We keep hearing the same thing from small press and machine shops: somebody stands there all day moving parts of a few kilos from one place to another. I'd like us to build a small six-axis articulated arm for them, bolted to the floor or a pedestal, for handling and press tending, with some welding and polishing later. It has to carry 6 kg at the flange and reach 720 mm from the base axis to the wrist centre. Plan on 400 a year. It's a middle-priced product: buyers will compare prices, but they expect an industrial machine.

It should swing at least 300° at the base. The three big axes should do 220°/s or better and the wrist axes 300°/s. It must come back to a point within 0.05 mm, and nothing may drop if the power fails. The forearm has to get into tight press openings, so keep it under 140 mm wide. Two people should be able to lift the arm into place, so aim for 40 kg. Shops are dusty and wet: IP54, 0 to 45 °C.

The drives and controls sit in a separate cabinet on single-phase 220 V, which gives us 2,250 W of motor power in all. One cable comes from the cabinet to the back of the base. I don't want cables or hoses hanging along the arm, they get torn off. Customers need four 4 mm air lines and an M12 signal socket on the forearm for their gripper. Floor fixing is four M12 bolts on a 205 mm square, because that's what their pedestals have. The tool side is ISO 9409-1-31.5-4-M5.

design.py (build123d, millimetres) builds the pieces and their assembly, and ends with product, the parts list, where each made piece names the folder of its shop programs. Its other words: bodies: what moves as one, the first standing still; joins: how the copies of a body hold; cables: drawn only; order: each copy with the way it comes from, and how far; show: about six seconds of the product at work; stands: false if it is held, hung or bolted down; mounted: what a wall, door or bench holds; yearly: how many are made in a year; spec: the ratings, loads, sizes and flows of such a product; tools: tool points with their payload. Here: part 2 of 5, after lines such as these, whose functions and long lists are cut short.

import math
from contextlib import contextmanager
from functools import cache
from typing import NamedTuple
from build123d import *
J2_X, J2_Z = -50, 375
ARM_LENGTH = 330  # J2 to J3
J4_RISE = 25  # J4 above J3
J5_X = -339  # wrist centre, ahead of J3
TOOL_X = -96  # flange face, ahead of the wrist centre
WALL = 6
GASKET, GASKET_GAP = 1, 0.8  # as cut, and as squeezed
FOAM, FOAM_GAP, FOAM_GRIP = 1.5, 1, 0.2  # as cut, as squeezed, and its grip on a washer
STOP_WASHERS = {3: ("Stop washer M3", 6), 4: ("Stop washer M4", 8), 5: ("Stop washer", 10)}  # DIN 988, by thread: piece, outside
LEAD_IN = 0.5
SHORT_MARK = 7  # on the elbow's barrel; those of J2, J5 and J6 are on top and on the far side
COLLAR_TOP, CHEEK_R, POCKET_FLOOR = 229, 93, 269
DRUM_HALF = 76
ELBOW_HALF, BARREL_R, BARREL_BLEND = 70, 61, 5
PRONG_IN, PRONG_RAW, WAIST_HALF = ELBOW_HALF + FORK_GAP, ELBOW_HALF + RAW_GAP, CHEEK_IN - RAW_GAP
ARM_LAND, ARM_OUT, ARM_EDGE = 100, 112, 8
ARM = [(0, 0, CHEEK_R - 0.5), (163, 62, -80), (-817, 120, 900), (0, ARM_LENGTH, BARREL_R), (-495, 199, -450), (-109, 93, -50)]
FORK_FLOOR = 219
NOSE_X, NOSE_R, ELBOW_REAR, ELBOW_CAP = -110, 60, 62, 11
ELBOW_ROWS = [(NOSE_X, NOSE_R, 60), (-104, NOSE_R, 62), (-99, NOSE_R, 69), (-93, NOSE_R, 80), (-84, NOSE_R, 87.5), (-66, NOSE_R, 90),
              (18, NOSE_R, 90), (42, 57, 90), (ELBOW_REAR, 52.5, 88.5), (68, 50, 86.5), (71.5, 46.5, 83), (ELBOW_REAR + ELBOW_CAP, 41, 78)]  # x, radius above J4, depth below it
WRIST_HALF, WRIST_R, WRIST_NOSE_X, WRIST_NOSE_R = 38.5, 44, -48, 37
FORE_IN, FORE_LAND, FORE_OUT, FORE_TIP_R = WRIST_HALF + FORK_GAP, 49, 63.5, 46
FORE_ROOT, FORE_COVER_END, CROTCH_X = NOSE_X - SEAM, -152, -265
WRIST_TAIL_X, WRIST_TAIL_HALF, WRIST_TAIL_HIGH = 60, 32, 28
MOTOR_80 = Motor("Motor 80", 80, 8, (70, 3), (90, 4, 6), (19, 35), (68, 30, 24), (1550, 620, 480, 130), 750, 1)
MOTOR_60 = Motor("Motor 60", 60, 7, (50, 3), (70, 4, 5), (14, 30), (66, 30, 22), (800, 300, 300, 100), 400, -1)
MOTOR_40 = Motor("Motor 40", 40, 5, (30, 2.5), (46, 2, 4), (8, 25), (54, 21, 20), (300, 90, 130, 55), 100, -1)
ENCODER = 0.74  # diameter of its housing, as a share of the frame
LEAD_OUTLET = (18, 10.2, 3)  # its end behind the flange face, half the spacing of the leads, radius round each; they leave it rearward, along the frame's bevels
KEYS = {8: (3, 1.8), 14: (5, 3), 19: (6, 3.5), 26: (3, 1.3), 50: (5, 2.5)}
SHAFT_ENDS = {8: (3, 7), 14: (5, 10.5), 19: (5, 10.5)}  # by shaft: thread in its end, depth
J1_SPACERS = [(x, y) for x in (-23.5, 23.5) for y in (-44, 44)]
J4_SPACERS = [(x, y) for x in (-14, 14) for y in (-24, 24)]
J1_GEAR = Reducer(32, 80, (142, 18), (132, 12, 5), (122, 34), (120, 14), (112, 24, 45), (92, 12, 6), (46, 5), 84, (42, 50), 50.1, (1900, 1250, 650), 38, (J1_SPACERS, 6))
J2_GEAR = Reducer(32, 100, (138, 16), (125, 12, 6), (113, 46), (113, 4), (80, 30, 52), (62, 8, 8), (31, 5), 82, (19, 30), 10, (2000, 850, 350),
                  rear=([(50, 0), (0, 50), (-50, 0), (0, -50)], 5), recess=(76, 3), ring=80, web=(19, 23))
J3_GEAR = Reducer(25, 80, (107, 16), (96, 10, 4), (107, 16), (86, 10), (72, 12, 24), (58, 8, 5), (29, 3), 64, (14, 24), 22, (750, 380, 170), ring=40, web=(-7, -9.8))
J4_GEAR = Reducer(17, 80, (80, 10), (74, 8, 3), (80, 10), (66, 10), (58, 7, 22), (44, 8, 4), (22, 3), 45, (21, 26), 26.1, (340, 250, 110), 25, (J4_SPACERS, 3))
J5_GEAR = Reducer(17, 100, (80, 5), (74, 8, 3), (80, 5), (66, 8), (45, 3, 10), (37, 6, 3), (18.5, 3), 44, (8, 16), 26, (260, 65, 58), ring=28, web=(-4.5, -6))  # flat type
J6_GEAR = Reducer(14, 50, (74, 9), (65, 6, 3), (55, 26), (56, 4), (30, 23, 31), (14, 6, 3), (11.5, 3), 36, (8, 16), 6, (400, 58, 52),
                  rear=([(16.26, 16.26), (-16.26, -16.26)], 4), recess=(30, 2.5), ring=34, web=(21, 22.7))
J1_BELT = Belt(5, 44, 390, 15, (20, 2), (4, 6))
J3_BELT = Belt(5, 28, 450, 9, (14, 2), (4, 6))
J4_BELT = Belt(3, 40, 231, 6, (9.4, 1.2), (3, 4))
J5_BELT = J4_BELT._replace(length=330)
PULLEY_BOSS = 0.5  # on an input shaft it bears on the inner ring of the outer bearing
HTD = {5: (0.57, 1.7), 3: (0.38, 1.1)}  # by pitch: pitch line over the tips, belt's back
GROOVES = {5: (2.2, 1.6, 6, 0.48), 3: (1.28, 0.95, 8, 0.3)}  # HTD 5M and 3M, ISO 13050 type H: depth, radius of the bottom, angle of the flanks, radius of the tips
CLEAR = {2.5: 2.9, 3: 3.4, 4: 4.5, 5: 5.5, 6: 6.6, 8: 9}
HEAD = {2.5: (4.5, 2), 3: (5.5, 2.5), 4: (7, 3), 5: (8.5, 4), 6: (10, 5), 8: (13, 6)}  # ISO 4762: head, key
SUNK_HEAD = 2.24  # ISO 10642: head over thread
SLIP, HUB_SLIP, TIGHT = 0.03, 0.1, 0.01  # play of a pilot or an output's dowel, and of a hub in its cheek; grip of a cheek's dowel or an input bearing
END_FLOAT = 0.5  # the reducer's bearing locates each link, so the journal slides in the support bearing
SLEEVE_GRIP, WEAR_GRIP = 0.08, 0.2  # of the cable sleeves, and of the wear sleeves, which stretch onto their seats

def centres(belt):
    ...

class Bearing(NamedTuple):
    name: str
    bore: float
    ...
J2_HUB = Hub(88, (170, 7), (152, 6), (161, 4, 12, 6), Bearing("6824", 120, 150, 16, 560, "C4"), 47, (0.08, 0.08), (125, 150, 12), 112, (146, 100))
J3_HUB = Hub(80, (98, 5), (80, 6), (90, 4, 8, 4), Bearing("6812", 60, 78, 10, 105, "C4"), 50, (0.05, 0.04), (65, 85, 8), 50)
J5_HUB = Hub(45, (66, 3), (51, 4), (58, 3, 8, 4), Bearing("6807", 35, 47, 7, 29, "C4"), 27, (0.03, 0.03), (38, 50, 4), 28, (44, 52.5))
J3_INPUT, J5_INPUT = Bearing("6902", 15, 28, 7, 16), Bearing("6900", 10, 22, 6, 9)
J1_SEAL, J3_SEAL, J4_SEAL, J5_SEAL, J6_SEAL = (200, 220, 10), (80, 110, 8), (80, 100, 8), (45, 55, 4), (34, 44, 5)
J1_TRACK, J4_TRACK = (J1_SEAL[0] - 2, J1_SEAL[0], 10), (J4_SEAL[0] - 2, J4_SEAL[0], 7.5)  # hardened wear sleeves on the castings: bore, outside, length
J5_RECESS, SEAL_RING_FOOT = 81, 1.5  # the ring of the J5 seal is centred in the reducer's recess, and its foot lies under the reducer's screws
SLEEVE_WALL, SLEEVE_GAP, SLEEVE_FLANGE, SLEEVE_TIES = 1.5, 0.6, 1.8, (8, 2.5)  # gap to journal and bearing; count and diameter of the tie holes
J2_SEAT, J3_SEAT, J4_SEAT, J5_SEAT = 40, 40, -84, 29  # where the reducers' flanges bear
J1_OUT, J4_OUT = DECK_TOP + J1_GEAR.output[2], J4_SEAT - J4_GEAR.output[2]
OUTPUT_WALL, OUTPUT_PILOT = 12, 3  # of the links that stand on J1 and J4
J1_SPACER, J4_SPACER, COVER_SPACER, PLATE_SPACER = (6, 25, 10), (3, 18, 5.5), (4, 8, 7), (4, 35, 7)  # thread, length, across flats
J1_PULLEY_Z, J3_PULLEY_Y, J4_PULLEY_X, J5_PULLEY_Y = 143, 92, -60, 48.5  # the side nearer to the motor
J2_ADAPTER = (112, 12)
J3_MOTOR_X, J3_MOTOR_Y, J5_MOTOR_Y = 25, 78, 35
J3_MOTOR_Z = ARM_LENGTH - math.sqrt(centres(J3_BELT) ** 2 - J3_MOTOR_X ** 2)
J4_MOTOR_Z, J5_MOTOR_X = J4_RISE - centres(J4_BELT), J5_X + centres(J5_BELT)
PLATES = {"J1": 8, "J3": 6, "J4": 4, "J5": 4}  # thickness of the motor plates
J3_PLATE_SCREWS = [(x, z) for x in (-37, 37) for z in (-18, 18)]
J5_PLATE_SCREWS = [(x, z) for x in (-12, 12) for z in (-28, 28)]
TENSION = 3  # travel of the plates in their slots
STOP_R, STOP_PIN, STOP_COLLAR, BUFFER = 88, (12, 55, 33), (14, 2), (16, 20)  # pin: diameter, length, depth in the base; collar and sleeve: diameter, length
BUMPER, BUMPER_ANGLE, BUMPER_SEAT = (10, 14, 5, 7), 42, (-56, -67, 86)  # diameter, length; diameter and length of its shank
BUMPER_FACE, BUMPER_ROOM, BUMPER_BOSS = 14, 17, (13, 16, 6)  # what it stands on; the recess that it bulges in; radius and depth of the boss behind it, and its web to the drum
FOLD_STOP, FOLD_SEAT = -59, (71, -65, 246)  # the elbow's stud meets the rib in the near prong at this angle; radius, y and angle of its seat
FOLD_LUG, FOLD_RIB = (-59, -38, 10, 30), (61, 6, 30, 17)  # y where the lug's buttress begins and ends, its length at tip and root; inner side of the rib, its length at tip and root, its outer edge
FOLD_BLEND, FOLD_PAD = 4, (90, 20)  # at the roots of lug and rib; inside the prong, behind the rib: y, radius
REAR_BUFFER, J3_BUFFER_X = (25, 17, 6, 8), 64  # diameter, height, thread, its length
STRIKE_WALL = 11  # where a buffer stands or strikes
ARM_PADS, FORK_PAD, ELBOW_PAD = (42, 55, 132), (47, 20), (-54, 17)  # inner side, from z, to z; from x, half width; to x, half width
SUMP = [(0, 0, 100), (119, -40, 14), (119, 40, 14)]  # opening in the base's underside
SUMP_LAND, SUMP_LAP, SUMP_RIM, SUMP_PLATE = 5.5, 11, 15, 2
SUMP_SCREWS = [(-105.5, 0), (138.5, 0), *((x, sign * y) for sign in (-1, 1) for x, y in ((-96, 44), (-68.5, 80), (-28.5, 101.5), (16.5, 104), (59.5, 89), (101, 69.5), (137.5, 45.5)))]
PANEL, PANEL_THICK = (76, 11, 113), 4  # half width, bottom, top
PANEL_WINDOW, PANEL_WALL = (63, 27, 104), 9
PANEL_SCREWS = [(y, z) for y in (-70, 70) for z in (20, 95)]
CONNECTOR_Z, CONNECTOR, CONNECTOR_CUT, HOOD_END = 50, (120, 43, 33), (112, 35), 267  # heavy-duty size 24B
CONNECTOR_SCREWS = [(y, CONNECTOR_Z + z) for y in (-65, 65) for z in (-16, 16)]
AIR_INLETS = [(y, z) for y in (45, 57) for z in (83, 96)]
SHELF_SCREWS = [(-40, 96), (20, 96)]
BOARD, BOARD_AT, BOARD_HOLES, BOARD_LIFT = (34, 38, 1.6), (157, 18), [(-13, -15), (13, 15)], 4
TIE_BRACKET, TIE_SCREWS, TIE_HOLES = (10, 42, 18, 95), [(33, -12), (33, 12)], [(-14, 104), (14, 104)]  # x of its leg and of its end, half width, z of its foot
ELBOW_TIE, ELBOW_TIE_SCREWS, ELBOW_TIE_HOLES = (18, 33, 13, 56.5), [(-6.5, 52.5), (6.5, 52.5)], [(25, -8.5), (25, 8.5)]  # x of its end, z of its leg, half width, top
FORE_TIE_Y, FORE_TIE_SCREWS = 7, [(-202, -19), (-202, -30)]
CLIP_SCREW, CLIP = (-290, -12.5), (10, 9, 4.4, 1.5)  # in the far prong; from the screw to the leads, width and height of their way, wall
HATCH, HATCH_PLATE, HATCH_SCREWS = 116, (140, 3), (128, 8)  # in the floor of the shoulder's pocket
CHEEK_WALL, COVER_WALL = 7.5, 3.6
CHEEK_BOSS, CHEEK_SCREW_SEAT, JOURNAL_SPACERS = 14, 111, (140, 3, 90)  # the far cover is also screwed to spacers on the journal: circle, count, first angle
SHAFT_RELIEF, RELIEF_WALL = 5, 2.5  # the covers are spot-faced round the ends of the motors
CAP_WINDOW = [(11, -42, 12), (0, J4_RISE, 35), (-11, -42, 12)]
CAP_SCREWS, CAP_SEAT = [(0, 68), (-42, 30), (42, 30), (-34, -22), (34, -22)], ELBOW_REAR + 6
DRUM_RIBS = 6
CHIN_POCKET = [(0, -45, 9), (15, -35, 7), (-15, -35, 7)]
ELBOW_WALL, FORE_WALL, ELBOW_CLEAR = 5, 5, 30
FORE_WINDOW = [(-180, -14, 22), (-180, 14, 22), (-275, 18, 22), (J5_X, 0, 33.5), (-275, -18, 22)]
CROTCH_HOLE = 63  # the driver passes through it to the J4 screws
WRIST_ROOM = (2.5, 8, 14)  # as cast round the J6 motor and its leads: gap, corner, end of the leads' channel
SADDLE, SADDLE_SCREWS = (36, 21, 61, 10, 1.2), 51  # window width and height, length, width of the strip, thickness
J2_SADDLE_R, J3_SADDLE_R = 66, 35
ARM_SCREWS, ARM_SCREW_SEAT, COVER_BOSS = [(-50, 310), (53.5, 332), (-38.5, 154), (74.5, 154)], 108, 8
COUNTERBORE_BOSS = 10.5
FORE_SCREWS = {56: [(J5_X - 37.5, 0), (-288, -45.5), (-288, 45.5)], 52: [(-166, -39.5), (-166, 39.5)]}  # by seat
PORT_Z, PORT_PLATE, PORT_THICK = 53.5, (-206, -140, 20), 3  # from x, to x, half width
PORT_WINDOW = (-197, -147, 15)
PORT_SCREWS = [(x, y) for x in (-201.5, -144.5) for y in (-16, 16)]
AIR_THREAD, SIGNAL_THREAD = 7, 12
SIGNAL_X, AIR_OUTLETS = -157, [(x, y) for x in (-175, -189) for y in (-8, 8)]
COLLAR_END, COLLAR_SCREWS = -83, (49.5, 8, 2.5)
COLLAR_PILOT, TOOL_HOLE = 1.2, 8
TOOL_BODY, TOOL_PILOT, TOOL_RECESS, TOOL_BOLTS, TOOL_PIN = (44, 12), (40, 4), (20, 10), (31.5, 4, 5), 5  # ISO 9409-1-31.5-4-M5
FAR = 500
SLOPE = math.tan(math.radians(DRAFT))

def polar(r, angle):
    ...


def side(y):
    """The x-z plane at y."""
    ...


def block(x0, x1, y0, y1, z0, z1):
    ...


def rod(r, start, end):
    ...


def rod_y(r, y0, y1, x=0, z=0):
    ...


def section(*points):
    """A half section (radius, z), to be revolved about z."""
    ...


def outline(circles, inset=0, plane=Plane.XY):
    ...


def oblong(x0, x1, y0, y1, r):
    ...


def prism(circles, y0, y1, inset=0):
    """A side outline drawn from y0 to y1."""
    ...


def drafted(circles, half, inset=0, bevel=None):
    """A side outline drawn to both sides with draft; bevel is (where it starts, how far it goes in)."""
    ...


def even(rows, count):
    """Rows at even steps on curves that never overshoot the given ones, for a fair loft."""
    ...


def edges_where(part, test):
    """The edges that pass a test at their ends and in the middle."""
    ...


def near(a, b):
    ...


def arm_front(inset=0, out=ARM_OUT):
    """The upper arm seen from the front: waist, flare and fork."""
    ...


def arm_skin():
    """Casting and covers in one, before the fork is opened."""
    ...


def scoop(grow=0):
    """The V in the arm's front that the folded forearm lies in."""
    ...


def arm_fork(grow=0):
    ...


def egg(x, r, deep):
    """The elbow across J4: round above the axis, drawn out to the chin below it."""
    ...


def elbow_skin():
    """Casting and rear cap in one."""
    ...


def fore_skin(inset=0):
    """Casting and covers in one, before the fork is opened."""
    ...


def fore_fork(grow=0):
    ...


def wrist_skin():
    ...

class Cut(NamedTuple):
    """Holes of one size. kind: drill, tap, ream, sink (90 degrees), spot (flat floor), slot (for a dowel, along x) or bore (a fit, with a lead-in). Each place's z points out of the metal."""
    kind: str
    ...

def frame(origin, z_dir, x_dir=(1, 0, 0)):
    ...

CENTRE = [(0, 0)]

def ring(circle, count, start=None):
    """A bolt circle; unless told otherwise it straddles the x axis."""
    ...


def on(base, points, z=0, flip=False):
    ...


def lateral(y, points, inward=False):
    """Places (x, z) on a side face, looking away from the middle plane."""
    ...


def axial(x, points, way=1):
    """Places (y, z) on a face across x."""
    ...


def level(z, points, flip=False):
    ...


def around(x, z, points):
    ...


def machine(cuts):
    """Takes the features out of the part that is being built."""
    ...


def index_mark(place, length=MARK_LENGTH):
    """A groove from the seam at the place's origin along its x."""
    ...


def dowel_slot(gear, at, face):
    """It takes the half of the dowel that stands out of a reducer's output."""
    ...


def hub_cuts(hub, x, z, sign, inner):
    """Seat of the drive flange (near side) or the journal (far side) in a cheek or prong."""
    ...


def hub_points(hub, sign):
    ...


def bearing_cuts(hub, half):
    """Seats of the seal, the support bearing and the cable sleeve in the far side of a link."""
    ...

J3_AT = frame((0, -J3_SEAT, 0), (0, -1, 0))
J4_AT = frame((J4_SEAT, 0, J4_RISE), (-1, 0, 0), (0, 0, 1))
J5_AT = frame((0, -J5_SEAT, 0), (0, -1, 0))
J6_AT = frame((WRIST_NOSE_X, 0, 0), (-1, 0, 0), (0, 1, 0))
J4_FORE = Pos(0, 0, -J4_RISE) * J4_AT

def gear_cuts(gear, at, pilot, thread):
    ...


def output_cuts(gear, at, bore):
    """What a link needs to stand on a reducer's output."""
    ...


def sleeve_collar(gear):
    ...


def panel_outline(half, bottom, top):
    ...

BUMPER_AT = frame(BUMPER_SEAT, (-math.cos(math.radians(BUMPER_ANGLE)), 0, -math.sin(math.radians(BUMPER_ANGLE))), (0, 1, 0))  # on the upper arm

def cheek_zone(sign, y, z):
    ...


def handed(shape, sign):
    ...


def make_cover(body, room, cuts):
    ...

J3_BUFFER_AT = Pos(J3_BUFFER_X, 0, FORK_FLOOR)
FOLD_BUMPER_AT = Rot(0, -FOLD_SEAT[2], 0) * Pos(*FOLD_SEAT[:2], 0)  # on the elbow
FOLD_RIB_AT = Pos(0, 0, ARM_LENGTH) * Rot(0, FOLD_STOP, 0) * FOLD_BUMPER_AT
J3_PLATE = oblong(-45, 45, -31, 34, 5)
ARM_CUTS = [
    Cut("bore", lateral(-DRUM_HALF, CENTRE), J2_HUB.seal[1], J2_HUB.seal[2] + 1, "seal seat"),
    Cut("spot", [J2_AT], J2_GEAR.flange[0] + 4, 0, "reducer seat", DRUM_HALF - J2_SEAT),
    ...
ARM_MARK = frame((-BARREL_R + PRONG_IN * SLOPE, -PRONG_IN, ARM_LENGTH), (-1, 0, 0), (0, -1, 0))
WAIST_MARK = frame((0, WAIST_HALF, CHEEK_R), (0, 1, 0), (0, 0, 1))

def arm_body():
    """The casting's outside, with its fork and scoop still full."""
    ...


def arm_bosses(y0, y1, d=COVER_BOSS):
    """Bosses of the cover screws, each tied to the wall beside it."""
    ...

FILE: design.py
def fold_rib():
    """Inside the near prong, against its rear wall; the elbow's stud meets it."""
    (inner, tip, root, edge), y, r, face = FOLD_RIB, FOLD_SEAT[1], BUMPER_FACE / 2, BUMPER[1]
    foot = PRONG_IN - 1
    corners = [(-PRONG_RAW - 1, face - FOLD_BLEND), (-foot, face), (-inner, face), (-inner, face + tip), (-PRONG_RAW - 1, face + root)]
    return FOLD_RIB_AT * Solid.extrude(Face(Wire.make_polygon([(-r, side_y - y, z) for side_y, z in corners])), (r + edge, 0, 0))


def arm_gap():
    """The room of the elbow and the folded forearm; the faced bosses of J3 stand in it."""
    return arm_fork() + scoop() - fold_rib() - [rod_y(BARREL_R + 1, sign * PRONG_IN, sign * ARM_LAND, 0, ARM_LENGTH) for sign in (-1, 1)]


def arm_pads():
    """Inside the walls, behind the stud and the rib, where the J2 buffers strike, and under the J3 buffer."""
    (inner, low, high), (front, half), (r, deep, web) = ARM_PADS, FORK_PAD, BUMPER_BOSS
    hollow = drafted(ARM, ARM_LAND + 8, STRIKE_WALL)
    boss = Solid.extrude(outline([(0, 0, r), (0, web, r)], 0, Plane.XY.offset(-deep)), (0, 0, deep + BUMPER[1] + WALL))
    x, _, z = (FOLD_RIB_AT * Pos(0, 0, BUMPER[1])).position
    return [BUMPER_AT * boss, rod_y(FOLD_PAD[1], -PRONG_RAW, -FOLD_PAD[0], x, z), *(block(J3_BUFFER_X, FAR, sign * inner, sign * ARM_LAND, low, high) - hollow for sign in (-1, 1)),
            block(front, FAR, -half, half, FORK_FLOOR - STRIKE_WALL, FORK_FLOOR), J3_BUFFER_AT * rod(9, (0, 0, 0), (0, 0, -16))]


def drum_pocket():
    inner, outer = J2_GEAR.flange[0] / 2 + 7, CHEEK_R - WALL - 1.5
    return Rot(90, 0, 0) * Solid.revolve(section((inner, J2_SEAT - 14), (outer + 0.5, J2_SEAT - 14), (outer, DRUM_HALF - 15), (inner, DRUM_HALF - 15)), 360 / DRUM_RIBS - 5, Axis.Z)


@cache
def arm_room():
    """The upper arm's hollow as cast, with its openings."""
    wall, web, shoulder = WALL - 0.5, J3_MOTOR_Y - 1, J2_HUB.bearing_y - 5
    with BuildPart() as room:
        add(drafted(ARM, ARM_LAND + 8, wall))
        add(arm_front(wall, ARM_OUT + 2), mode=Mode.INTERSECT)
        add([arm_fork(wall), scoop(wall + 1)], mode=Mode.SUBTRACT)
        add([rod_y(CHEEK_R - 3, 12 - J2_SEAT, -FAR), rod_y(CHEEK_R - 3, shoulder, FAR)], mode=Mode.SUBTRACT)
        add([block(CHEEK_R - 23, FAR, *ends, 40, 62) for ends in ((12 - J2_SEAT, -FAR), (shoulder, FAR))], mode=Mode.SUBTRACT)  # webs where the wall leaves the drum
        for k in range(DRUM_RIBS):  # pockets round the reducer's seat
            add(Rot(0, 360 * k / DRUM_RIBS, 0) * drum_pocket())
        add(rod_y(J3_HUB.flange[0] / 2 + 0.2, -J3_HUB.land - 2, J3_HUB.land + 2, 0, ARM_LENGTH), mode=Mode.SUBTRACT)
        add(block(-FAR, FAR, -web, WALL - web, J3_MOTOR_Z - 38, FORK_FLOOR), mode=Mode.SUBTRACT)
        add([rod_y(6, -J3_MOTOR_Y - 2, -web, x, z) for x, z in around(J3_MOTOR_X, J3_MOTOR_Z, J3_PLATE_SCREWS)], mode=Mode.SUBTRACT)
        for sign in (-1, 1):
            add(arm_bosses(sign * (ARM_LAND - 13), sign * (ARM_LAND + 10)), mode=Mode.SUBTRACT)
        add(arm_pads(), mode=Mode.SUBTRACT)
        half = MOTOR_60.frame / 2 + 2
        add(prism(oblong(J3_MOTOR_X - half, J3_MOTOR_X + half, J3_MOTOR_Z - half, J3_MOTOR_Z + half, 3), -J3_MOTOR_Y - 3, 10 - J3_MOTOR_Y))
        add(rod_y(J3_HUB.pilot[0] / 2 - 2.5, -ARM_LAND, ARM_LAND, 0, ARM_LENGTH))
        add([rod_y(J2_GEAR.flange[0] / 2, -DRUM_HALF - 8, -J2_SEAT - 2), rod_y(J2_GEAR.pilot[0] / 2 - 2.5, -DRUM_HALF, 0)])
        add(rod_y(J2_HUB.bearing.outside / 2 - 3.5, 0, DRUM_HALF + 8))
    return room.part


def make_upper_arm():
    with BuildPart() as arm:
        add(arm_body())
        add(arm_gap(), mode=Mode.SUBTRACT)
        add(arm_room(), mode=Mode.SUBTRACT)
        machine(ARM_CUTS)
        add([index_mark(ARM_MARK), index_mark(WAIST_MARK, SHORT_MARK)], mode=Mode.SUBTRACT)
    return arm.part


def cover_cuts(land, seats, top):
    """Clearance holes from inside and counterbores from outside, for M3 screws; seats are points by their height."""
    sign = math.copysign(1, land)
    return [Cut("drill", lateral(land, [p for points in seats.values() for p in points], True), CLEAR[3], max(seats) - abs(land) + 1, "screws"),
            *(Cut("spot", lateral(sign * y, points), 6, 0, "counterbores", top - y + 1) for y, points in seats.items())]


def motor_relief(d, outside, point):
    return Cut("spot", lateral(outside - math.copysign(RELIEF_WALL, outside), [point], True), round(d) + SHAFT_RELIEF, 0, "relief of the motor", 3)


def arm_cover_cuts(sign):
    return cover_cuts(sign * (ARM_LAND + FOAM_GAP), {ARM_SCREW_SEAT: ARM_SCREWS}, ARM_OUT) + [motor_relief(MOTOR_60.shaft[0], -ARM_OUT, (J3_MOTOR_X, J3_MOTOR_Z))] * (sign < 0)


@cache
def arm_cover_body(land=ARM_LAND + FOAM_GAP):
    """The far cover's outside."""
    with BuildPart() as body:
        add(arm_skin())
        add(cheek_zone(1, land, 0), mode=Mode.INTERSECT)
    return body.part


@cache
def arm_cover_room():
    land = ARM_LAND + FOAM_GAP
    with BuildPart() as room:
        add(Solid.make_loft([outline(ARM, inset, side(y)).outer_wire() for y, inset in ((land - 2, 5.4), (ARM_OUT - 6, 5.8), (ARM_OUT - 2, 9.8))], ruled=True))
        add(arm_front(COVER_WALL), mode=Mode.INTERSECT)
        add(arm_bosses(land - 3, ARM_OUT, COUNTERBORE_BOSS), mode=Mode.SUBTRACT)
    return room.part


def make_arm_cover(sign):
    return make_cover(handed(arm_cover_body(), sign), handed(arm_cover_room(), sign), arm_cover_cuts(sign))


# ================================================================ elbow
ELBOW_CUTS = [
    Cut("bore", axial(NOSE_X, [(0, J4_RISE)], -1), J4_SEAL[1], J4_SEAL[2] + 1, "seal seat"),
    Cut("spot", [J4_AT], J4_SEAL[1] - 4, 0, "reducer seat", J4_SEAT - NOSE_X),
    *gear_cuts(J4_GEAR, J4_AT, 9, 8.5),
    Cut("bore", lateral(-ELBOW_HALF, CENTRE), J3_SEAL[1], J3_SEAL[2] + 1, "seal seat"),
    Cut("spot", [J3_AT], J3_GEAR.flange[0] + 1.6, 0, "reducer seat", ELBOW_HALF - J3_SEAT),
    *gear_cuts(J3_GEAR, J3_AT, J3_SEAT - ELBOW_CLEAR + 1, J3_SEAT - ELBOW_CLEAR + 0.5),
    *bearing_cuts(J3_HUB, ELBOW_HALF),
    Cut("tap", axial(ELBOW_REAR, CAP_SCREWS), 3, 7, "cap screws"),
    Cut("tap", axial(ELBOW_REAR, ELBOW_TIE_SCREWS), 3, 7, "tie bracket"),
    Cut("ream", [FOLD_BUMPER_AT], BUMPER[2], BUMPER[3] + 1, "J3 stop"),
]
NOSE_MARK = frame((NOSE_X, -NOSE_R, J4_RISE), (0, -1, 0))
BARREL_MARK = frame((-BARREL_R + ELBOW_HALF * SLOPE, -ELBOW_HALF, 0), (-1, 0, 0), (0, 1, 0))


def fold_lug():
    """On the barrel, behind the near prong, with a buttress toward the reducer's seat; it carries the stud of the folded end."""
    (start, end, tip, root), y, foot, out = FOLD_LUG, FOLD_SEAT[1], BARREL_R - 3 * WALL - FOLD_SEAT[0], BUMPER_FACE / 2
    lug = prism([(foot + 2, 2 - root, 2), (out - 2, 2 - tip, 2), (out - 1, -1, 1), (-BUMPER[0] / 2, FOLD_BLEND, -FOLD_BLEND), (foot + out + 2, root - 3, 1), (foot + 1, FOLD_BLEND, 1)],
                -ELBOW_HALF - y, end - y)
    slope = Plane((out, start - y, 0), z_dir=(end - start, out + FOLD_SEAT[0] - BARREL_R + 2, 0))
    return FOLD_BUMPER_AT * lug.split(slope, Keep.BOTTOM)


@cache
def elbow_body():
    with BuildPart() as body:
        add(elbow_skin())
        add(block(ELBOW_REAR, FAR, -FAR, FAR, -FAR, FAR), mode=Mode.SUBTRACT)
        add(fold_lug())
    return body.part


@cache
def elbow_room():
    """The elbow's hollow as cast, with its openings."""
    with BuildPart() as room:
        add(Solid.make_loft([egg(x, r - ELBOW_WALL, deep - ELBOW_WALL) for x, r, deep in even(ELBOW_ROWS[4:9], 8)]))
        add(block(J4_SEAT + 8, ELBOW_REAR - WALL, -FAR, FAR, -FAR, FAR), mode=Mode.INTERSECT)
        add(rod_y(BARREL_R - WALL - 1, 0, ELBOW_HALF - WALL))
        add([rod_y(BARREL_R - 2, -ELBOW_CLEAR, -FAR), rod_y(J3_HUB.seal[1] / 2 + 4, J3_HUB.bearing_y - 4, FAR)], mode=Mode.SUBTRACT)
        add([rod(4.5, (ELBOW_REAR - 11, y, z), (FAR, y, z)) for y, z in CAP_SCREWS], mode=Mode.SUBTRACT)
        add(block(J4_SEAT, ELBOW_PAD[0], -ELBOW_PAD[1], ELBOW_PAD[1], J4_RISE + NOSE_R - STRIKE_WALL, FAR), mode=Mode.SUBTRACT)  # where the J3 buffer strikes
        extrude(outline(CHIN_POCKET, 0, Plane.YZ.offset(J4_SEAT - 3)), 14, dir=(1, 0, 0))
        add(rod(MOTOR_40.shaft[0], (J4_SEAT + 5, 0, J4_MOTOR_Z), (0, 0, J4_MOTOR_Z)))  # round the end of the J4 motor's shaft
        extrude(outline(CAP_WINDOW, 0, Plane.YZ.offset(ELBOW_REAR - WALL - 1)), WALL + 9, dir=(1, 0, 0))
        (y, z), boss = ELBOW_TIE_SCREWS[1], COVER_BOSS / 2 + 0.5
        extrude(outline(oblong(-y - boss, y + boss, z - boss, CAP_SCREWS[0][1], boss - 1), 0, Plane.YZ.offset(ELBOW_REAR - WALL)), 20, dir=(1, 0, 0), mode=Mode.SUBTRACT)  # pad of the tie bracket
        add([rod_y(J3_GEAR.flange[0] / 2 - 2, -ELBOW_HALF - 8, -J3_SEAT - 2), rod_y(J3_GEAR.pilot[0] / 2 - 2.5, -ELBOW_HALF, 0)])
        add(rod_y(J3_HUB.bearing.outside / 2 - 3, 0, ELBOW_HALF + 8))
        add([J4_AT * rod(J4_SEAL[1] / 2 - 4, (0, 0, 2), (0, 0, J4_SEAT - NOSE_X + 8)), J4_AT * rod(J4_GEAR.pilot[0] / 2 - 2.5, (0, 0, -12), (0, 0, 4))])
    return room.part


def make_elbow():
    with BuildPart() as elbow:
        add(elbow_body())
        add(elbow_room(), mode=Mode.SUBTRACT)
        machine(ELBOW_CUTS)
        add([index_mark(NOSE_MARK), index_mark(BARREL_MARK, SHORT_MARK)], mode=Mode.SUBTRACT)
    return elbow.part


CAP_CUTS = [Cut("drill", axial(ELBOW_REAR + GASKET_GAP, CAP_SCREWS, -1), CLEAR[3], CAP_SEAT - ELBOW_REAR + 1, "screws"),
            Cut("spot", axial(CAP_SEAT, CAP_SCREWS), 6, 0, "counterbores", ELBOW_CAP)]


@cache
def elbow_cap_body(land=ELBOW_REAR + GASKET_GAP):
    with BuildPart() as body:
        add(elbow_skin())
        add(block(land, FAR, -FAR, FAR, -FAR, FAR), mode=Mode.INTERSECT)
    return body.part


def elbow_cap_room():
    return Solid.make_loft([outline(CAP_WINDOW, inset, Plane.YZ.offset(x)).outer_wire() for x, inset in ((ELBOW_REAR - 1.2, -1.5), (ELBOW_REAR + ELBOW_CAP - 4, 3))])


def make_elbow_cap():
    return make_cover(elbow_cap_body(), elbow_cap_room(), CAP_CUTS)


# ================================================================ forearm
FORE_POINTS = [p for points in FORE_SCREWS.values() for p in points]
FORE_HUB_END = J4_OUT + OUTPUT_PILOT
FORE_CUTS = [
    *output_cuts(J4_GEAR, J4_FORE, sleeve_collar(J4_GEAR)),
    *hub_cuts(J5_HUB, J5_X, 0, -1, FORE_IN),
    *hub_cuts(J5_HUB, J5_X, 0, 1, FORE_IN),
    Cut("spot", lateral(-J5_MOTOR_Y, around(J5_MOTOR_X, 0, J5_PLATE_SCREWS)), 12, 0, "motor plate pads", 3),
    Cut("tap", lateral(-J5_MOTOR_Y, around(J5_MOTOR_X, 0, J5_PLATE_SCREWS)), 3, 7.5, "motor plate screws"),
    Cut("tap", lateral(-FORE_LAND, FORE_POINTS), 3, 6, "cover screws"),
    Cut("tap", lateral(FORE_LAND, FORE_POINTS), 3, 6, "cover screws"),
    Cut("tap", lateral(FORE_LAND, [CLIP_SCREW]), 3, 6, "cable clip"),
    Cut("spot", lateral(FORE_TIE_Y - PLATE_SPACER[1], FORE_TIE_SCREWS, True), 12, 0, "tie plate pads", 3),
    Cut("tap", lateral(FORE_TIE_Y - PLATE_SPACER[1], FORE_TIE_SCREWS, True), 4, 8, "tie plate spacers"),
    Cut("tap", level(PORT_Z, PORT_SCREWS), 3, 7.5, "port plate screws"),
    Cut("spot", axial(CROTCH_X, CENTRE, -1), CROTCH_HOLE, FORE_WALL + 0.5, "seat of the blanking plug"),
]
FORE_MARK = frame((FORE_ROOT, -NOSE_R, 0), (0, -1, 0), (-1, 0, 0))
PRONG_MARK = frame((J5_X, FORE_IN, FORE_TIP_R), (0, 0, 1), (0, 1, 0))


def port_outline(x0, x1, half):
    return oblong(x0, x1, -half, half, 4)


def fore_zone(sign, y, x):
    return block(-FAR, x, sign * y, sign * FAR, -FAR, FAR)


@cache
def fore_body():
    """The casting's outside, with its fork still full."""
    with BuildPart() as body:
        add(fore_skin())
        add([fore_zone(sign, FORE_LAND, FORE_COVER_END + 0.5) for sign in (-1, 1)], mode=Mode.SUBTRACT)
    return body.part


@cache
def fore_room():
    """The forearm's hollow as cast, with its openings."""
    wall_x, web, half = J4_OUT - OUTPUT_WALL, J5_MOTOR_Y - 1, MOTOR_40.frame / 2 + 2
    with BuildPart() as room:
        add(fore_skin(FORE_WALL))
        add(block(CROTCH_X + FORE_WALL, wall_x, -FAR, FAR, -FAR, FAR), mode=Mode.INTERSECT)
        add([fore_zone(sign, FORE_LAND - WALL, FORE_COVER_END + WALL) for sign in (-1, 1)], mode=Mode.SUBTRACT)
        add(block(PORT_PLATE[0] - 2, PORT_PLATE[1] + 2, -PORT_PLATE[2] - 1, PORT_PLATE[2] + 1, PORT_Z - 7, FAR), mode=Mode.SUBTRACT)
        for sign in (-1, 1):
            add(prism(FORE_WINDOW, sign * J5_HUB.land, sign * (FORE_LAND + 8)))
            add(prism(FORE_WINDOW, sign * (FORE_IN - 1), sign * FORE_LAND) & block(CROTCH_X + FORE_WALL, 0, -FAR, FAR, -FAR, FAR))
        for end, top in ((J5_MOTOR_X + half - 4, FAR), (FORE_TIE_SCREWS[0][0] + 7, FORE_TIE_SCREWS[0][1] + 6)):  # web of the motor plate; its lower part runs on under the tie plate
            add(block(CROTCH_X, end, -web, 4.5 - web, -FAR, top), mode=Mode.SUBTRACT)
        add([rod_y(5, -J5_MOTOR_Y - 0.5, FORE_TIE_Y - PLATE_SPACER[1] + 1.5, x, z) for x, z in FORE_TIE_SCREWS], mode=Mode.SUBTRACT)
        add(rod_y(COVER_BOSS / 2, FORE_IN, FORE_LAND + 10, *CLIP_SCREW), mode=Mode.SUBTRACT)
        add([rod_y(5, -J5_MOTOR_Y - 2, 7 - J5_MOTOR_Y, x, z) for x, z in around(J5_MOTOR_X, 0, J5_PLATE_SCREWS)], mode=Mode.SUBTRACT)
        add([rod_y(J5_HUB.flange[0] / 2 + 0.2, sign * FORE_IN, sign * (J5_HUB.land + 1.5), J5_X) for sign in (-1, 1)], mode=Mode.SUBTRACT)
        add(prism(oblong(CROTCH_X + FORE_WALL, J5_MOTOR_X + half, -half, half, 3), -J5_MOTOR_Y - 3, 9 - J5_MOTOR_Y))
        add(rod_y(J5_HUB.pilot[0] / 2 - 2, -FORE_LAND, FORE_LAND, J5_X))
        add(rod(J4_GEAR.out_bolts[0] / 2 + 3.7, (wall_x + 1, 0, 0), (wall_x - 2, 0, 0)), mode=Mode.SUBTRACT)
        add([rod(CROTCH_HOLE / 2 - 2, (CROTCH_X - 2, 0, 0), (CROTCH_X + 8, 0, 0)), rod(J4_GEAR.hub[0] / 2 + 1, (wall_x - 4, 0, 0), (FORE_HUB_END + 8, 0, 0))])
        extrude(outline(port_outline(*PORT_WINDOW), 0, Plane.XY.offset(PORT_Z - 10)), 20, dir=(0, 0, 1))
    return room.part


def make_forearm():
    with BuildPart() as forearm:
        add(fore_body())
        add(rod(J4_TRACK[0] / 2, (FORE_ROOT, 0, 0), (FORE_HUB_END, 0, 0)))
        chamfer(edges_where(forearm.part, lambda p: near(p.X, FORE_HUB_END)), LEAD_IN)
        add(fore_fork(), mode=Mode.SUBTRACT)
        add(fore_room(), mode=Mode.SUBTRACT)
        extrude(outline(port_outline(*PORT_PLATE), -0.5, Plane.XY.offset(PORT_Z)), 10, dir=(0, 0, 1), mode=Mode.SUBTRACT)
        machine(FORE_CUTS)
        add([index_mark(FORE_MARK), index_mark(PRONG_MARK, SHORT_MARK)], mode=Mode.SUBTRACT)
    return forearm.part


FORE_COVER_CUTS = cover_cuts(FORE_LAND + GASKET_GAP, FORE_SCREWS, FORE_OUT) + [motor_relief(ENCODER * MOTOR_40.frame, FORE_OUT, (J5_MOTOR_X, 0))]


@cache
def fore_cover_body(land=FORE_LAND + GASKET_GAP):
    zone = Face(Wire.make_polygon([(x, y, -FAR) for x, y in ((FORE_COVER_END, land), (FORE_COVER_END - FAR * SLOPE, FAR), (-FAR, FAR), (-FAR, land))]))
    with BuildPart() as body:
        add(fore_skin())
        extrude(zone, 2 * FAR, dir=(0, 0, 1), mode=Mode.INTERSECT)
    return body.part


@cache
def fore_cover_room():
    land = FORE_LAND + GASKET_GAP
    with BuildPart() as room:
        add(fore_skin(COVER_WALL))
        add(fore_zone(1, land - 2, FORE_COVER_END - 4.5), mode=Mode.INTERSECT)
        for x, z in FORE_POINTS:
            tie = (x, z + math.copysign(8, z)) if z else (x - 8, z)
            for d, y in ((COVER_BOSS, land - 3), (COUNTERBORE_BOSS, land - 3 if z else land + 3)):  # the front boss is stepped, to clear the hub's screws
                add(prism([(x, z, d / 2), (*tie, d / 2)], y, FORE_OUT), mode=Mode.SUBTRACT)
    return room.part

def make_forearm_cover():
    return make_cover(fore_cover_body(), fore_cover_room(), FORE_COVER_CUTS)


# ================================================================ wrist
WRIST_CUTS = [
    Cut("spot", [J5_AT], J5_RECESS, 0, "reducer seat", WRIST_HALF - J5_SEAT + 1),
    *gear_cuts(J5_GEAR, J5_AT, J5_GEAR.pilot[1] + 0.5, 8.5),
    *bearing_cuts(J5_HUB, WRIST_HALF),
    *gear_cuts(J6_GEAR, J6_AT, J6_GEAR.pilot[1] + 0.5, 7),
]
WRIST_MARK = frame((0, WRIST_HALF, WRIST_R - WRIST_HALF * SLOPE), (0, 0, 1), (0, -1, 0))


def lead_outlet(motor):
    """Across the motor: the outlet of its flying leads."""
    _, spacing, r = LEAD_OUTLET
    return [(motor.frame / 2, sign * spacing, r) for sign in (-1, 1)]


@cache
def wrist_room():
    """The pocket of the J6 motor as cast, with the channel of its leads and its openings."""
    (gap, corner, end), mouth = WRIST_ROOM, Plane.YZ.offset(WRIST_NOSE_X - 8)
    half = MOTOR_40.frame / 2 + gap
    with BuildPart() as room:
        extrude(outline(oblong(-half, half, -half, half, corner), 0, mouth), WRIST_TAIL_X - WALL - mouth.origin.X, dir=(1, 0, 0))
        extrude(outline(lead_outlet(MOTOR_40), -gap, mouth), end - mouth.origin.X, dir=(1, 0, 0))
        add([rod_y(J5_GEAR.pilot[0] / 2 - 2.5, -WRIST_HALF - 8, gap - half), rod_y(J5_GEAR.flange[0] / 2 - 2, -WRIST_HALF - 8, -J5_SEAT - 2)])
        add(rod_y(J5_HUB.bearing.outside / 2 - 3, 0, WRIST_HALF + 8))
    return room.part


def make_wrist_body():
    with BuildPart() as wrist:
        add(wrist_skin())
        add(wrist_room(), mode=Mode.SUBTRACT)
        machine(WRIST_CUTS)
        add(index_mark(WRIST_MARK, SHORT_MARK), mode=Mode.SUBTRACT)
    return wrist.part


# ================================================================ turned pieces
def chamfered(points):
    """A half section (radius, z); a third number breaks that corner."""
    out = []
    for before, p, after in zip(points[-1:] + points, points, points[1:] + points[:1]):
        corner = Vector(p[:2])
        out += [tuple(corner + (Vector(q[:2]) - corner).normalized() * p[2])[:2] for q in (before, after)] if len(p) > 2 else [p]
    return out


def make_turned(profile, cuts=(), mark=None):
    with BuildPart() as piece:
        revolve(section(*profile), Axis.Z)
        machine(cuts)
        if mark:
            add(index_mark(mark, SHORT_MARK), mode=Mode.SUBTRACT)
    return piece.part


C = LEAD_IN


def flange_holes(hub, sign):
    top, (circle, thread, *_) = hub.land + hub.flange[1], hub.bolts
    return [Cut("drill", level(top, hub_points(hub, sign)), CLEAR[thread], hub.flange[1] + 0.5, "flange screws"),
            *[Cut("ream", level(top, [(circle / 2, 0)]), 3, hub.flange[1] + 0.5, "dowel")] * (sign < 0)]


def output_holes(gear, face, seat, top):
    """Screws and dowel that tie a flange to a reducer's output."""
    circle, count, thread = gear.out_bolts
    return [Cut("drill", level(face, ring(circle, count), True), CLEAR[thread], seat - face + 0.5, "output screws"),
            dowel_slot(gear, Location(), face),
            *[Cut("spot", level(seat, ring(circle, count)), HEAD[thread][0] + 0.5, 0, "counterbores", top - seat)] * (top > seat)]


# In flanges, journals and input shafts z is the distance from the arm's middle plane.
J2_FACE, J3_FACE, J5_FACE = J2_SEAT + J2_GEAR.output[2], J3_SEAT + J3_GEAR.output[2], J5_SEAT + J5_GEAR.output[2]
J2_SCREW_SEAT, J3_SCREW_SEAT, J5_SCREW_SEAT = J2_FACE + 9, J3_FACE + 12, J5_FACE + 5


def j2_flange_profile():
    hub, out = J2_HUB, J2_GEAR.output[0] / 2
    sleeve, pilot, rim, inner = hub.seal[0] / 2, (hub.pilot[0] - HUB_SLIP) / 2, hub.flange[0] / 2, J2_GEAR.body[0] / 2 + 1.5
    start, step, top = DRUM_HALF - hub.seal[2] - 1, hub.land - hub.pilot[1], hub.land + hub.flange[1]
    return chamfered([(inner, start), (sleeve, start, 1), (sleeve, step), (pilot, step, C), (pilot, hub.land), (rim, hub.land), (rim, top, C), (out + 6, top),
                      (out + 6, J2_SCREW_SEAT, C), (20, J2_SCREW_SEAT), (20, J2_FACE), (out, J2_FACE), (out, hub.land, C), (inner, hub.land)])


def drive_flange_profile(hub, gear, face, shaft, lip=0):
    """It is centred by a lip round the reducer's output, or else by a spigot in it, which holds the inner bearing."""
    out, pilot, rim, top = gear.output[0] / 2, (hub.pilot[0] - HUB_SLIP) / 2, hub.flange[0] / 2, hub.land + hub.flange[1]
    (_, _, outside, width, *_), (inner, outer), spigot = shaft.bearing, shaft.seats, (gear.centre - SLIP) / 2
    seat, hole, end = (outside - TIGHT) / 2, outside / 2 - 0.2 * width - 0.2, outer + width
    centring = [(seat, face, C), (out, face), (out, face - lip, C)] if lip else [(seat, inner, 0.3), (spigot, inner, 0.3), (spigot, face)]
    boss = [(outside / 2 + 4, top), (outside / 2 + 4, end, C)] * (end > top)
    return chamfered([*centring, (pilot, face - lip, C), (pilot, hub.land), (rim, hub.land), (rim, top, C), *boss, (seat, end, C), (seat, outer),
                      (hole, outer), (hole, inner + width), (seat, inner + width)])


def journal_profile(hub):
    bore, seat, seal, pilot, rim = hub.bore / 2, (hub.bearing.bore - hub.fits[1]) / 2, hub.seal[0] / 2, (hub.pilot[0] - HUB_SLIP) / 2, hub.flange[0] / 2
    shoulder, step, top = hub.bearing_y + hub.bearing.width + END_FLOAT, hub.land - hub.pilot[1], hub.land + hub.flange[1]
    return chamfered([(bore, hub.bearing_y, 1), (seat, hub.bearing_y, C), (seat, shoulder), (seal, shoulder, C), (seal, step), (pilot, step, C), (pilot, hub.land),
                      (rim, hub.land), (rim, top, C), (bore, top, 1.5)])


def hub_sleeve(hub):
    """Half section and tie holes. Its flange is pressed in under the support bearing, and the lines are tied to the end that stands out of the journal."""
    (flange, end), (count, d), outside, top = hub.sleeve, SLEEVE_TIES, hub.bore / 2 - SLEEVE_GAP, hub.bearing_y - SLEEVE_GAP
    inside, rim, bottom = outside - SLEEVE_WALL, (flange + SLEEVE_GRIP) / 2, top - SLEEVE_FLANGE
    ties = [Rot(0, 0, 360 * (k + 0.5) / count) * frame((outside, 0, end - d), (1, 0, 0), (0, 0, 1)) for k in range(count)]
    return chamfered([(inside, bottom, 1), (rim, bottom, 0.3), (rim, top), (outside, top), (outside, end, 0.3), (inside, end, C)]), [Cut("drill", ties, d, SLEEVE_WALL + 0.5, "ties")]


def seal_ring_profile():
    """In the frame of the J5 reducer."""
    face, top, seat, rim = J5_GEAR.flange[1], WRIST_HALF - J5_SEAT, J5_SEAL[1] / 2, (J5_RECESS - HUB_SLIP) / 2
    boss, foot = (J5_GEAR.bolts[0] - HEAD[J5_GEAR.bolts[2]][0] - 1) / 2, face + SEAL_RING_FOOT
    return chamfered([(seat, face, C), (rim, face, 0.3), (rim, foot), (boss, foot), (boss, top, C), (seat, top, 0.3)])


def stop_pin_profile():
    """z = 0 is the underside of its collar."""
    (d, length, depth), (collar, thick) = STOP_PIN, STOP_COLLAR
    shank = d / 2 + 1.5 * TIGHT
    return chamfered([(0, -depth), (shank, -depth, 1), (shank, 0), (collar / 2, 0), (collar / 2, thick), (d / 2, thick), (d / 2, length - depth, 1), (0, length - depth)])


def bumper_profile():
    """z = 0 is its seat."""
    d, length, shank, deep = BUMPER
    r = shank / 2 + 1.5 * TIGHT
    return chamfered([(0, -deep), (r, -deep, C), (r, 0), (d / 2, 0), (d / 2, length, C), (0, length)])


def saddle_place(r, angle):
    return Rot(0, 0, angle) * Pos(r, 0, 0) * Rot(0, 0, 90)


HARNESS_Z, J2_RIBBON_Y, J3_RIBBON_Y = 250, 109, 96.5  # the harness in the shoulder's floor, in the far cheek and in the far prong
J2_SADDLE = Pos(0, 0, J2_HUB.land + J2_HUB.flange[1]) * saddle_place(J2_SADDLE_R, math.degrees(math.atan2(J2_Z - HARNESS_Z, -J2_X)))
J3_SADDLE = Pos(0, 0, J3_HUB.land + J3_HUB.flange[1]) * saddle_place(J3_SADDLE_R, 90)
SADDLE_POINTS = [(-SADDLE_SCREWS / 2, 0), (SADDLE_SCREWS / 2, 0)]
J2_TOP = J2_HUB.land + J2_HUB.flange[1]


def j2_adapter_profile():
    (rim, thick), (spigot, depth), bore = J2_ADAPTER, J2_GEAR.recess, MOTOR_80.pilot[0] / 2
    return chamfered([(bore, 0, C), (rim / 2, 0, C), (rim / 2, thick, C), ((spigot - SLIP) / 2, thick), ((spigot - SLIP) / 2, thick + depth - 0.5, C), (bore, thick + depth - 0.5)])


def sleeve_profile(gear):
    """z = 0 is the reducer's output face."""
    (collar, thick), outside, end = sleeve_collar(gear), gear.hub[0] / 2 - 0.3, -gear.output[2] - gear.tail - 7
    inside = outside - (2.2 if gear is J1_GEAR else 1.5)
    return chamfered([(inside, end, C), (outside, end, 0.3), (outside, 0), (collar / 2 - 0.1, 0), (collar / 2 - 0.1, thick), (inside, thick, 1)])


def collar_profile():
    """In the frame of the J6 reducer."""
    face, top, rim, seal = J6_GEAR.body[1], WRIST_NOSE_X - COLLAR_END, J6_GEAR.body[0] / 2, J6_SEAL[1] / 2
    end = face - COLLAR_PILOT + 0.2
    return chamfered([(seal - 2, end, 0.3), (seal - SLIP / 2, end, 0.3), (seal - SLIP / 2, face), (rim, face, C), (rim, top, C), (seal, top, 0.3),
                      (seal, top - J6_SEAL[2]), (seal - 2, top - J6_SEAL[2])])


TOOL_FACE = WRIST_NOSE_X - TOOL_X
COLLAR_MARK = frame((J6_GEAR.body[0] / 2, 0, WRIST_NOSE_X - COLLAR_END), (0, 0, 1), (-1, 0, 0))
TOOL_MARK = frame((TOOL_BODY[0] / 2, 0, TOOL_FACE - TOOL_BODY[1]), (1, 0, 0), (0, 0, 1))


def tool_flange_profile():
    """In the frame of the J6 reducer."""
    out, face, neck, back = J6_GEAR.output[0] / 2, J6_GEAR.output[2], J6_SEAL[0] / 2, TOOL_FACE - TOOL_BODY[1]
    body, pilot, recess, step, floor = TOOL_BODY[0] / 2, (TOOL_PILOT[0] - SLIP) / 2, TOOL_RECESS[0] / 2, TOOL_FACE - TOOL_PILOT[1], TOOL_FACE - TOOL_RECESS[1]
    return chamfered([(out, face - 2, 0.3), (neck, face - 2, C), (neck, back), (body, back), (body, step, 1), (pilot, step), (pilot, TOOL_FACE, C),
                      (recess, TOOL_FACE, C), (recess, floor), (TOOL_HOLE / 2, floor), (TOOL_HOLE / 2, face), (out, face)])


def tip_radius(belt):
    return belt.teeth * belt.pitch / (2 * math.pi) - HTD[belt.pitch][0]


def pulley_profile(belt, bore):
    (width, flange), r = belt.wheel, tip_radius(belt)
    end, boss = width + PULLEY_BOSS, keyway_reach(bore) + 1.1
    return chamfered([(bore / 2, 0, 0.3), (r + 2.5, 0, 0.3), (r + 2.5, flange), (r, flange), (r, width, 0.3), (boss, width), (boss, end), (bore / 2, end, 0.3)])


def set_screw_place(belt, bore):
    """On the bore beside the key, looking outward."""
    z, tooth = sum(belt.wheel) / 2, 180 / belt.teeth * (belt.pitch <= belt.set_screw[0])  # where the teeth are fine, the hole takes one whole
    return Rot(0, 0, tooth) * frame((0, bore / 2, z), (0, 1, 0))


def pulley_cuts(belt, bore):
    wall = tip_radius(belt) - bore / 2
    return [Cut("tap", [set_screw_place(belt, bore) * Pos(0, 0, wall)], belt.set_screw[0], wall + 0.8, "set screw")]


def keyway_reach(bore):
    width, depth = KEYS[bore]
    return bore / 2 - depth + width + 0.2


def groove_points(belt):
    """One side of the groove on the x axis: where its flank leaves the round bottom, where the tip's radius begins, and where that runs out on the outside."""
    (depth, bottom, angle, tip), r = GROOVES[belt.pitch], tip_radius(belt)
    along, across = Vector(polar(1, angle)), Vector(polar(1, angle + 90))
    foot = Vector(r - depth + bottom, 0) + across * bottom
    beside = foot + across * tip
    centre = beside + along * (math.sqrt((r - tip) ** 2 - beside.dot(across) ** 2) - beside.dot(along))
    return foot, centre - across * tip, centre * (r / (r - tip))


def groove_face(belt):
    (depth, _, _, tip), r, (foot, top, land) = GROOVES[belt.pitch], tip_radius(belt), groove_points(belt)
    with BuildSketch() as groove:
        with BuildLine():
            ThreePointArc((foot.X, -foot.Y), (r - depth, 0), foot)
            for sign in (-1, 1):
                Line((foot.X, sign * foot.Y), (top.X, sign * top.Y))
                RadiusArc((top.X, sign * top.Y), (land.X, sign * land.Y), -sign * tip)
            Polyline(land, (r + 1, land.Y), (r + 1, -land.Y), (land.X, -land.Y))
        make_face()
    return groove.sketch.face()


def make_pulley(belt, bore):
    (width, flange), groove = belt.wheel, groove_face(belt)
    with BuildPart() as pulley:
        revolve(section(*pulley_profile(belt, bore)), Axis.Z)
        with BuildSketch(Plane.XY.offset(flange)):
            with PolarLocations(0, belt.teeth):
                add(groove)
        extrude(amount=width, mode=Mode.SUBTRACT)
        add(block(0, keyway_reach(bore), -KEYS[bore][0] / 2, KEYS[bore][0] / 2, 0, width + PULLEY_BOSS), mode=Mode.SUBTRACT)
        machine(pulley_cuts(belt, bore))
    return pulley.part


class Shaft(NamedTuple):
    """A reducer's input shaft, keyed into the pulley, and keyed and screwed into the wave generator. Its collar and the pulley's boss hold two bearings against the shoulder between them."""
    d: float
    start: float
    bearing: Bearing
    seats: tuple  # where the bearings begin
    end: float
    keys: tuple  # their middles
    key_length: float


J3_SHAFT = Shaft(14, J3_SEAT + J3_GEAR.web[0], J3_INPUT, (J3_FACE + 0.1, J3_PULLEY_Y - PULLEY_BOSS - J3_INPUT.width), J3_PULLEY_Y + J3_BELT.wheel[0], (42, 98), 12)
J5_SHAFT = Shaft(8, J5_SEAT + J5_GEAR.web[0], J5_INPUT, (J5_FACE + 0.1 - J5_INPUT.width, J5_PULLEY_Y - PULLEY_BOSS - J5_INPUT.width), J5_PULLEY_Y + J5_BELT.wheel[0], (28.5, 53), 6)
SHAFT_COLLAR = 1.2


def shaft_profile(shaft):
    r, seat, collar = (shaft.d - 0.02) / 2, (shaft.bearing.bore + TIGHT) / 2, shaft.bearing.bore / 2 + 0.15 * shaft.bearing.width
    first, last = shaft.seats[0], shaft.seats[1] + shaft.bearing.width - 0.2
    return chamfered([(0, shaft.start), (r, shaft.start, C), (r, first - SHAFT_COLLAR), (collar, first - SHAFT_COLLAR), (collar, first), (seat, first), (seat, last, 0.3),
                      (r, last), (r, shaft.end, C), (0, shaft.end)])


def shaft_cuts(shaft):
    return [Cut("tap", level(shaft.start, CENTRE, True), *SHAFT_ENDS[shaft.d], "end screw")]


def key_place(d, z):
    """On the floor of a keyway on the shaft's +x side; its x runs along the shaft."""
    return frame((d / 2 - KEYS[d][1], 0, z), (1, 0, 0), (0, 0, 1))


def make_key(d, length, grip=0):
    """DIN 6885 A; its P9 seat is narrower by the grip."""
    with BuildPart() as key:
        with BuildSketch():
            SlotOverall(length, KEYS[d][0] - grip)
        extrude(amount=KEYS[d][0])
    return key.part


def make_input_shaft(shaft):
    key = make_key(shaft.d, shaft.key_length, 2 * TIGHT)
    with BuildPart() as piece:
        revolve(section(*shaft_profile(shaft)), Axis.Z)
        add([key_place(shaft.d, z) * key for z in shaft.keys], mode=Mode.SUBTRACT)
        machine(shaft_cuts(shaft))
    return piece.part


def motor_points(motor):
    circle, count, _ = motor.bolts
    return ring(circle, count, 45)


TURNED = {  # half section, holes, index mark
    "J2 drive flange": (j2_flange_profile(), flange_holes(J2_HUB, -1) + output_holes(J2_GEAR, J2_FACE, J2_SCREW_SEAT, J2_SCREW_SEAT)),
    "J3 drive flange": (drive_flange_profile(J3_HUB, J3_GEAR, J3_FACE, J3_SHAFT, 3), flange_holes(J3_HUB, -1) + output_holes(J3_GEAR, J3_FACE, J3_SCREW_SEAT, J3_HUB.land + J3_HUB.flange[1])),
    "J5 drive flange": (drive_flange_profile(J5_HUB, J5_GEAR, J5_FACE, J5_SHAFT), flange_holes(J5_HUB, -1) + output_holes(J5_GEAR, J5_FACE, J5_SCREW_SEAT, J5_HUB.land + J5_HUB.flange[1])),
    "J2 journal": (journal_profile(J2_HUB), flange_holes(J2_HUB, 1) + [Cut("tap", on(J2_SADDLE, SADDLE_POINTS), 3, 6, "harness saddle"),
                                                                       Cut("tap", level(J2_TOP, [(x, -z) for x, z in ring(*JOURNAL_SPACERS)]), 4, 8.5, "cover spacers")]),
    "J3 journal": (journal_profile(J3_HUB), flange_holes(J3_HUB, 1) + [Cut("tap", on(J3_SADDLE, SADDLE_POINTS), 3, 6, "harness saddle")]),
    "J5 journal": (journal_profile(J5_HUB), flange_holes(J5_HUB, 1)),
    "J2 motor adapter": (j2_adapter_profile(), [Cut("drill", level(0, J2_GEAR.rear[0], True), CLEAR[J2_GEAR.rear[1]], J2_ADAPTER[1] + 0.5, "reducer screws"),
                                                Cut("tap", level(0, motor_points(MOTOR_80), True), MOTOR_80.bolts[2], J2_ADAPTER[1] + 0.5, "motor screws")]),
    "J1 cable sleeve": (sleeve_profile(J1_GEAR), []),
    "J4 cable sleeve": (sleeve_profile(J4_GEAR), []),
    "J2 cable sleeve": hub_sleeve(J2_HUB),
    "J5 cable sleeve": hub_sleeve(J5_HUB),
    "J5 seal ring": (seal_ring_profile(), [Cut("drill", level(J5_GEAR.flange[1], ring(*J5_GEAR.bolts[:2]), True), CLEAR[J5_GEAR.bolts[2]], SEAL_RING_FOOT + 0.5, "reducer screws")]),
    "J1 stop pin": (stop_pin_profile(), []),
    "Stop bumper": (bumper_profile(), []),
    "Seal collar": (collar_profile(), [Cut("drill", level(WRIST_NOSE_X - COLLAR_END, ring(*COLLAR_SCREWS[:2])), CLEAR[COLLAR_SCREWS[2]], 9.5, "collar screws")], COLLAR_MARK),
    "Tool flange": (tool_flange_profile(), output_holes(J6_GEAR, J6_GEAR.output[2], TOOL_FACE - TOOL_RECESS[1], 0)
                    + [Cut("tap", level(TOOL_FACE, ring(*TOOL_BOLTS[:2])), TOOL_BOLTS[2], 7, "tool screws"),
                       Cut("ream", level(TOOL_FACE, [(0, -TOOL_BOLTS[0] / 2)]), TOOL_PIN, 6, "tool pin")], TOOL_MARK),
}
PULLEYS = {"J1 motor pulley": (J1_BELT, MOTOR_80.shaft[0]), "J1 reducer pulley": (J1_BELT, J1_GEAR.hub[1]), "J3 pulley": (J3_BELT, MOTOR_60.shaft[0]),
           "Wrist pulley": (J4_BELT, MOTOR_40.shaft[0]), "J4 reducer pulley": (J4_BELT, J4_GEAR.hub[1])}


# ================================================================ plates, brackets and gaskets
class Plate(NamedTuple):
    """A flat piece on z = 0."""
    shape: list
    thick: float
    holes: list = ()  # (points, diameter)
    windows: list = ()  # outlines
    cuts: list = ()  # machined after cutting


def disc(r):
    return [(*polar(0.5, a), r - 0.5) for a in (0, 180)]


def slots(points, thread, along):
    dx, dy = polar(TENSION / 2, along)
    return [[(x - dx, y - dy, CLEAR[thread] / 2), (x + dx, y + dy, CLEAR[thread] / 2)] for x, y in points]


def motor_plate(axis, motor, shape, screws, thread, along, fork=None, cuts=()):
    """In the frame of its motor; the slots tension the belt. Round a hollow axis (x, y, width) it is forked, so that it comes off with the harness in place."""
    thick, windows = PLATES[axis], slots(screws, thread, along) + ([[(k * fork[0], k * fork[1], fork[2] / 2) for k in (1, 2)]] if fork else [])
    return Plate(shape, thick, (), windows, [Cut("bore", level(thick, CENTRE), motor.pilot[0], thick + 0.5, "motor pilot"),
                                             Cut("tap", level(thick, motor_points(motor)), motor.bolts[2], thick + 0.5, "motor screws"), *cuts])


def grown(circles, by):
    return [(x, y, r + by) for x, y, r in circles]


def washer_hole(thread):
    return STOP_WASHERS[thread][1] - FOAM_GRIP


J1_PLATE = [(-46, -112, 10), (46, -112, 10), (46, -10, 10), (36, 36, 7), (-36, 36, 7), (-46, -10, 10)]
J1_PLATE_SCREWS = [(y, x - centres(J1_BELT)) for x, y in J1_SPACERS]
J4_PLATE_SCREWS = [(x + centres(J4_BELT), y) for x, y in J4_SPACERS]
FLAT = {
    "J1 motor plate": motor_plate("J1", MOTOR_80, J1_PLATE, J1_PLATE_SCREWS, J1_SPACER[0], 90, (0, -centres(J1_BELT), 45),
                                  [Cut("tap", level(PLATES["J1"], [(y, x - centres(J1_BELT)) for x, y in TIE_SCREWS]), 3, PLATES["J1"] + 0.5, "tie bracket")]),
    "J3 motor plate": motor_plate("J3", MOTOR_60, J3_PLATE, J3_PLATE_SCREWS, 4, 90),
    "J4 motor plate": motor_plate("J4", MOTOR_40, [(-14, -14, 7), (39, -22, 7), (72, -22, 7), (72, 22, 7), (39, 22, 7), (-14, 14, 7)], J4_PLATE_SCREWS, J4_SPACER[0], 0,
                                  (centres(J4_BELT), 0, 24)),
    "J5 motor plate": motor_plate("J5", MOTOR_40, oblong(-23, 23, -34, 34, 6), J5_PLATE_SCREWS, 3, 0),
    "Bottom plate": Plate(grown(SUMP, SUMP_LAP), SUMP_PLATE, [(SUMP_SCREWS, CLEAR[4])]),
    "Bottom gasket": Plate(grown(SUMP, SUMP_LAP), GASKET, [(SUMP_SCREWS, CLEAR[4])], [SUMP]),
    "Rear panel": Plate(panel_outline(*PANEL), PANEL_THICK, [(PANEL_SCREWS, CLEAR[4]), (AIR_INLETS, AIR_THREAD + 0.3)],
                        [oblong(-CONNECTOR_CUT[0] / 2, CONNECTOR_CUT[0] / 2, CONNECTOR_Z - CONNECTOR_CUT[1] / 2, CONNECTOR_Z + CONNECTOR_CUT[1] / 2, 2)],
                        [Cut("tap", level(PANEL_THICK, points), d, PANEL_THICK + 0.5, name) for points, d, name in
                         ((CONNECTOR_SCREWS, 4, "connector"), (SHELF_SCREWS, 3, "battery bracket"))]),
    "Rear panel gasket": Plate(panel_outline(*PANEL), FOAM, [(PANEL_SCREWS, washer_hole(4))], [panel_outline(*PANEL_WINDOW)]),
    "Hatch plate": Plate(disc(HATCH_PLATE[0] / 2), HATCH_PLATE[1], [(ring(*HATCH_SCREWS), CLEAR[4])], (),
                         [Cut("sink", level(HATCH_PLATE[1], ring(*HATCH_SCREWS)), SUNK_HEAD * 4, 0, "countersinks")]),
    "Hatch gasket": Plate(disc(HATCH_PLATE[0] / 2), GASKET, [(ring(*HATCH_SCREWS), CLEAR[4]), (CENTRE, HATCH)]),
    "Port plate": Plate(port_outline(*PORT_PLATE), PORT_THICK, [(PORT_SCREWS, CLEAR[3]), (AIR_OUTLETS, AIR_THREAD + 0.3), ([(SIGNAL_X, 0)], SIGNAL_THREAD + 0.3)]),
    "Port gasket": Plate(port_outline(*PORT_PLATE), GASKET, [(PORT_SCREWS, CLEAR[3])], [port_outline(*PORT_WINDOW)]),
    "Battery board": Plate(oblong(-BOARD[0] / 2, BOARD[0] / 2, -BOARD[1] / 2, BOARD[1] / 2, 2), BOARD[2], [(BOARD_HOLES, 3.2)]),
}


def plate_face(plate):
    with BuildSketch() as blank:
        add(outline(plate.shape))
        for window in plate.windows:
            add(outline(window), mode=Mode.SUBTRACT)
        for points, d in plate.holes:
            with Locations(*points):
                Circle(d / 2, mode=Mode.SUBTRACT)
    return blank.sketch.face()


def make_plate(plate):
    face = plate_face(plate)
    with BuildPart() as piece:
        extrude(face, plate.thick, dir=(0, 0, 1))
        machine(plate.cuts)
    return piece.part


def rim_face(cover, plane):
    """The face by which a cover bears on its gasket, laid flat."""
    return plane.to_local_coords(max((f for f in cover.faces().filter_by(plane) if near(plane.to_local_coords(f.center()).Z, 0)), key=lambda f: f.area))


def make_gasket(cover, plane, cuts=(), thick=GASKET):
    face = rim_face(cover, plane)
    with BuildPart() as gasket:
        extrude(face, thick, dir=(0, 0, 1))
        machine(cuts)
    return gasket.part
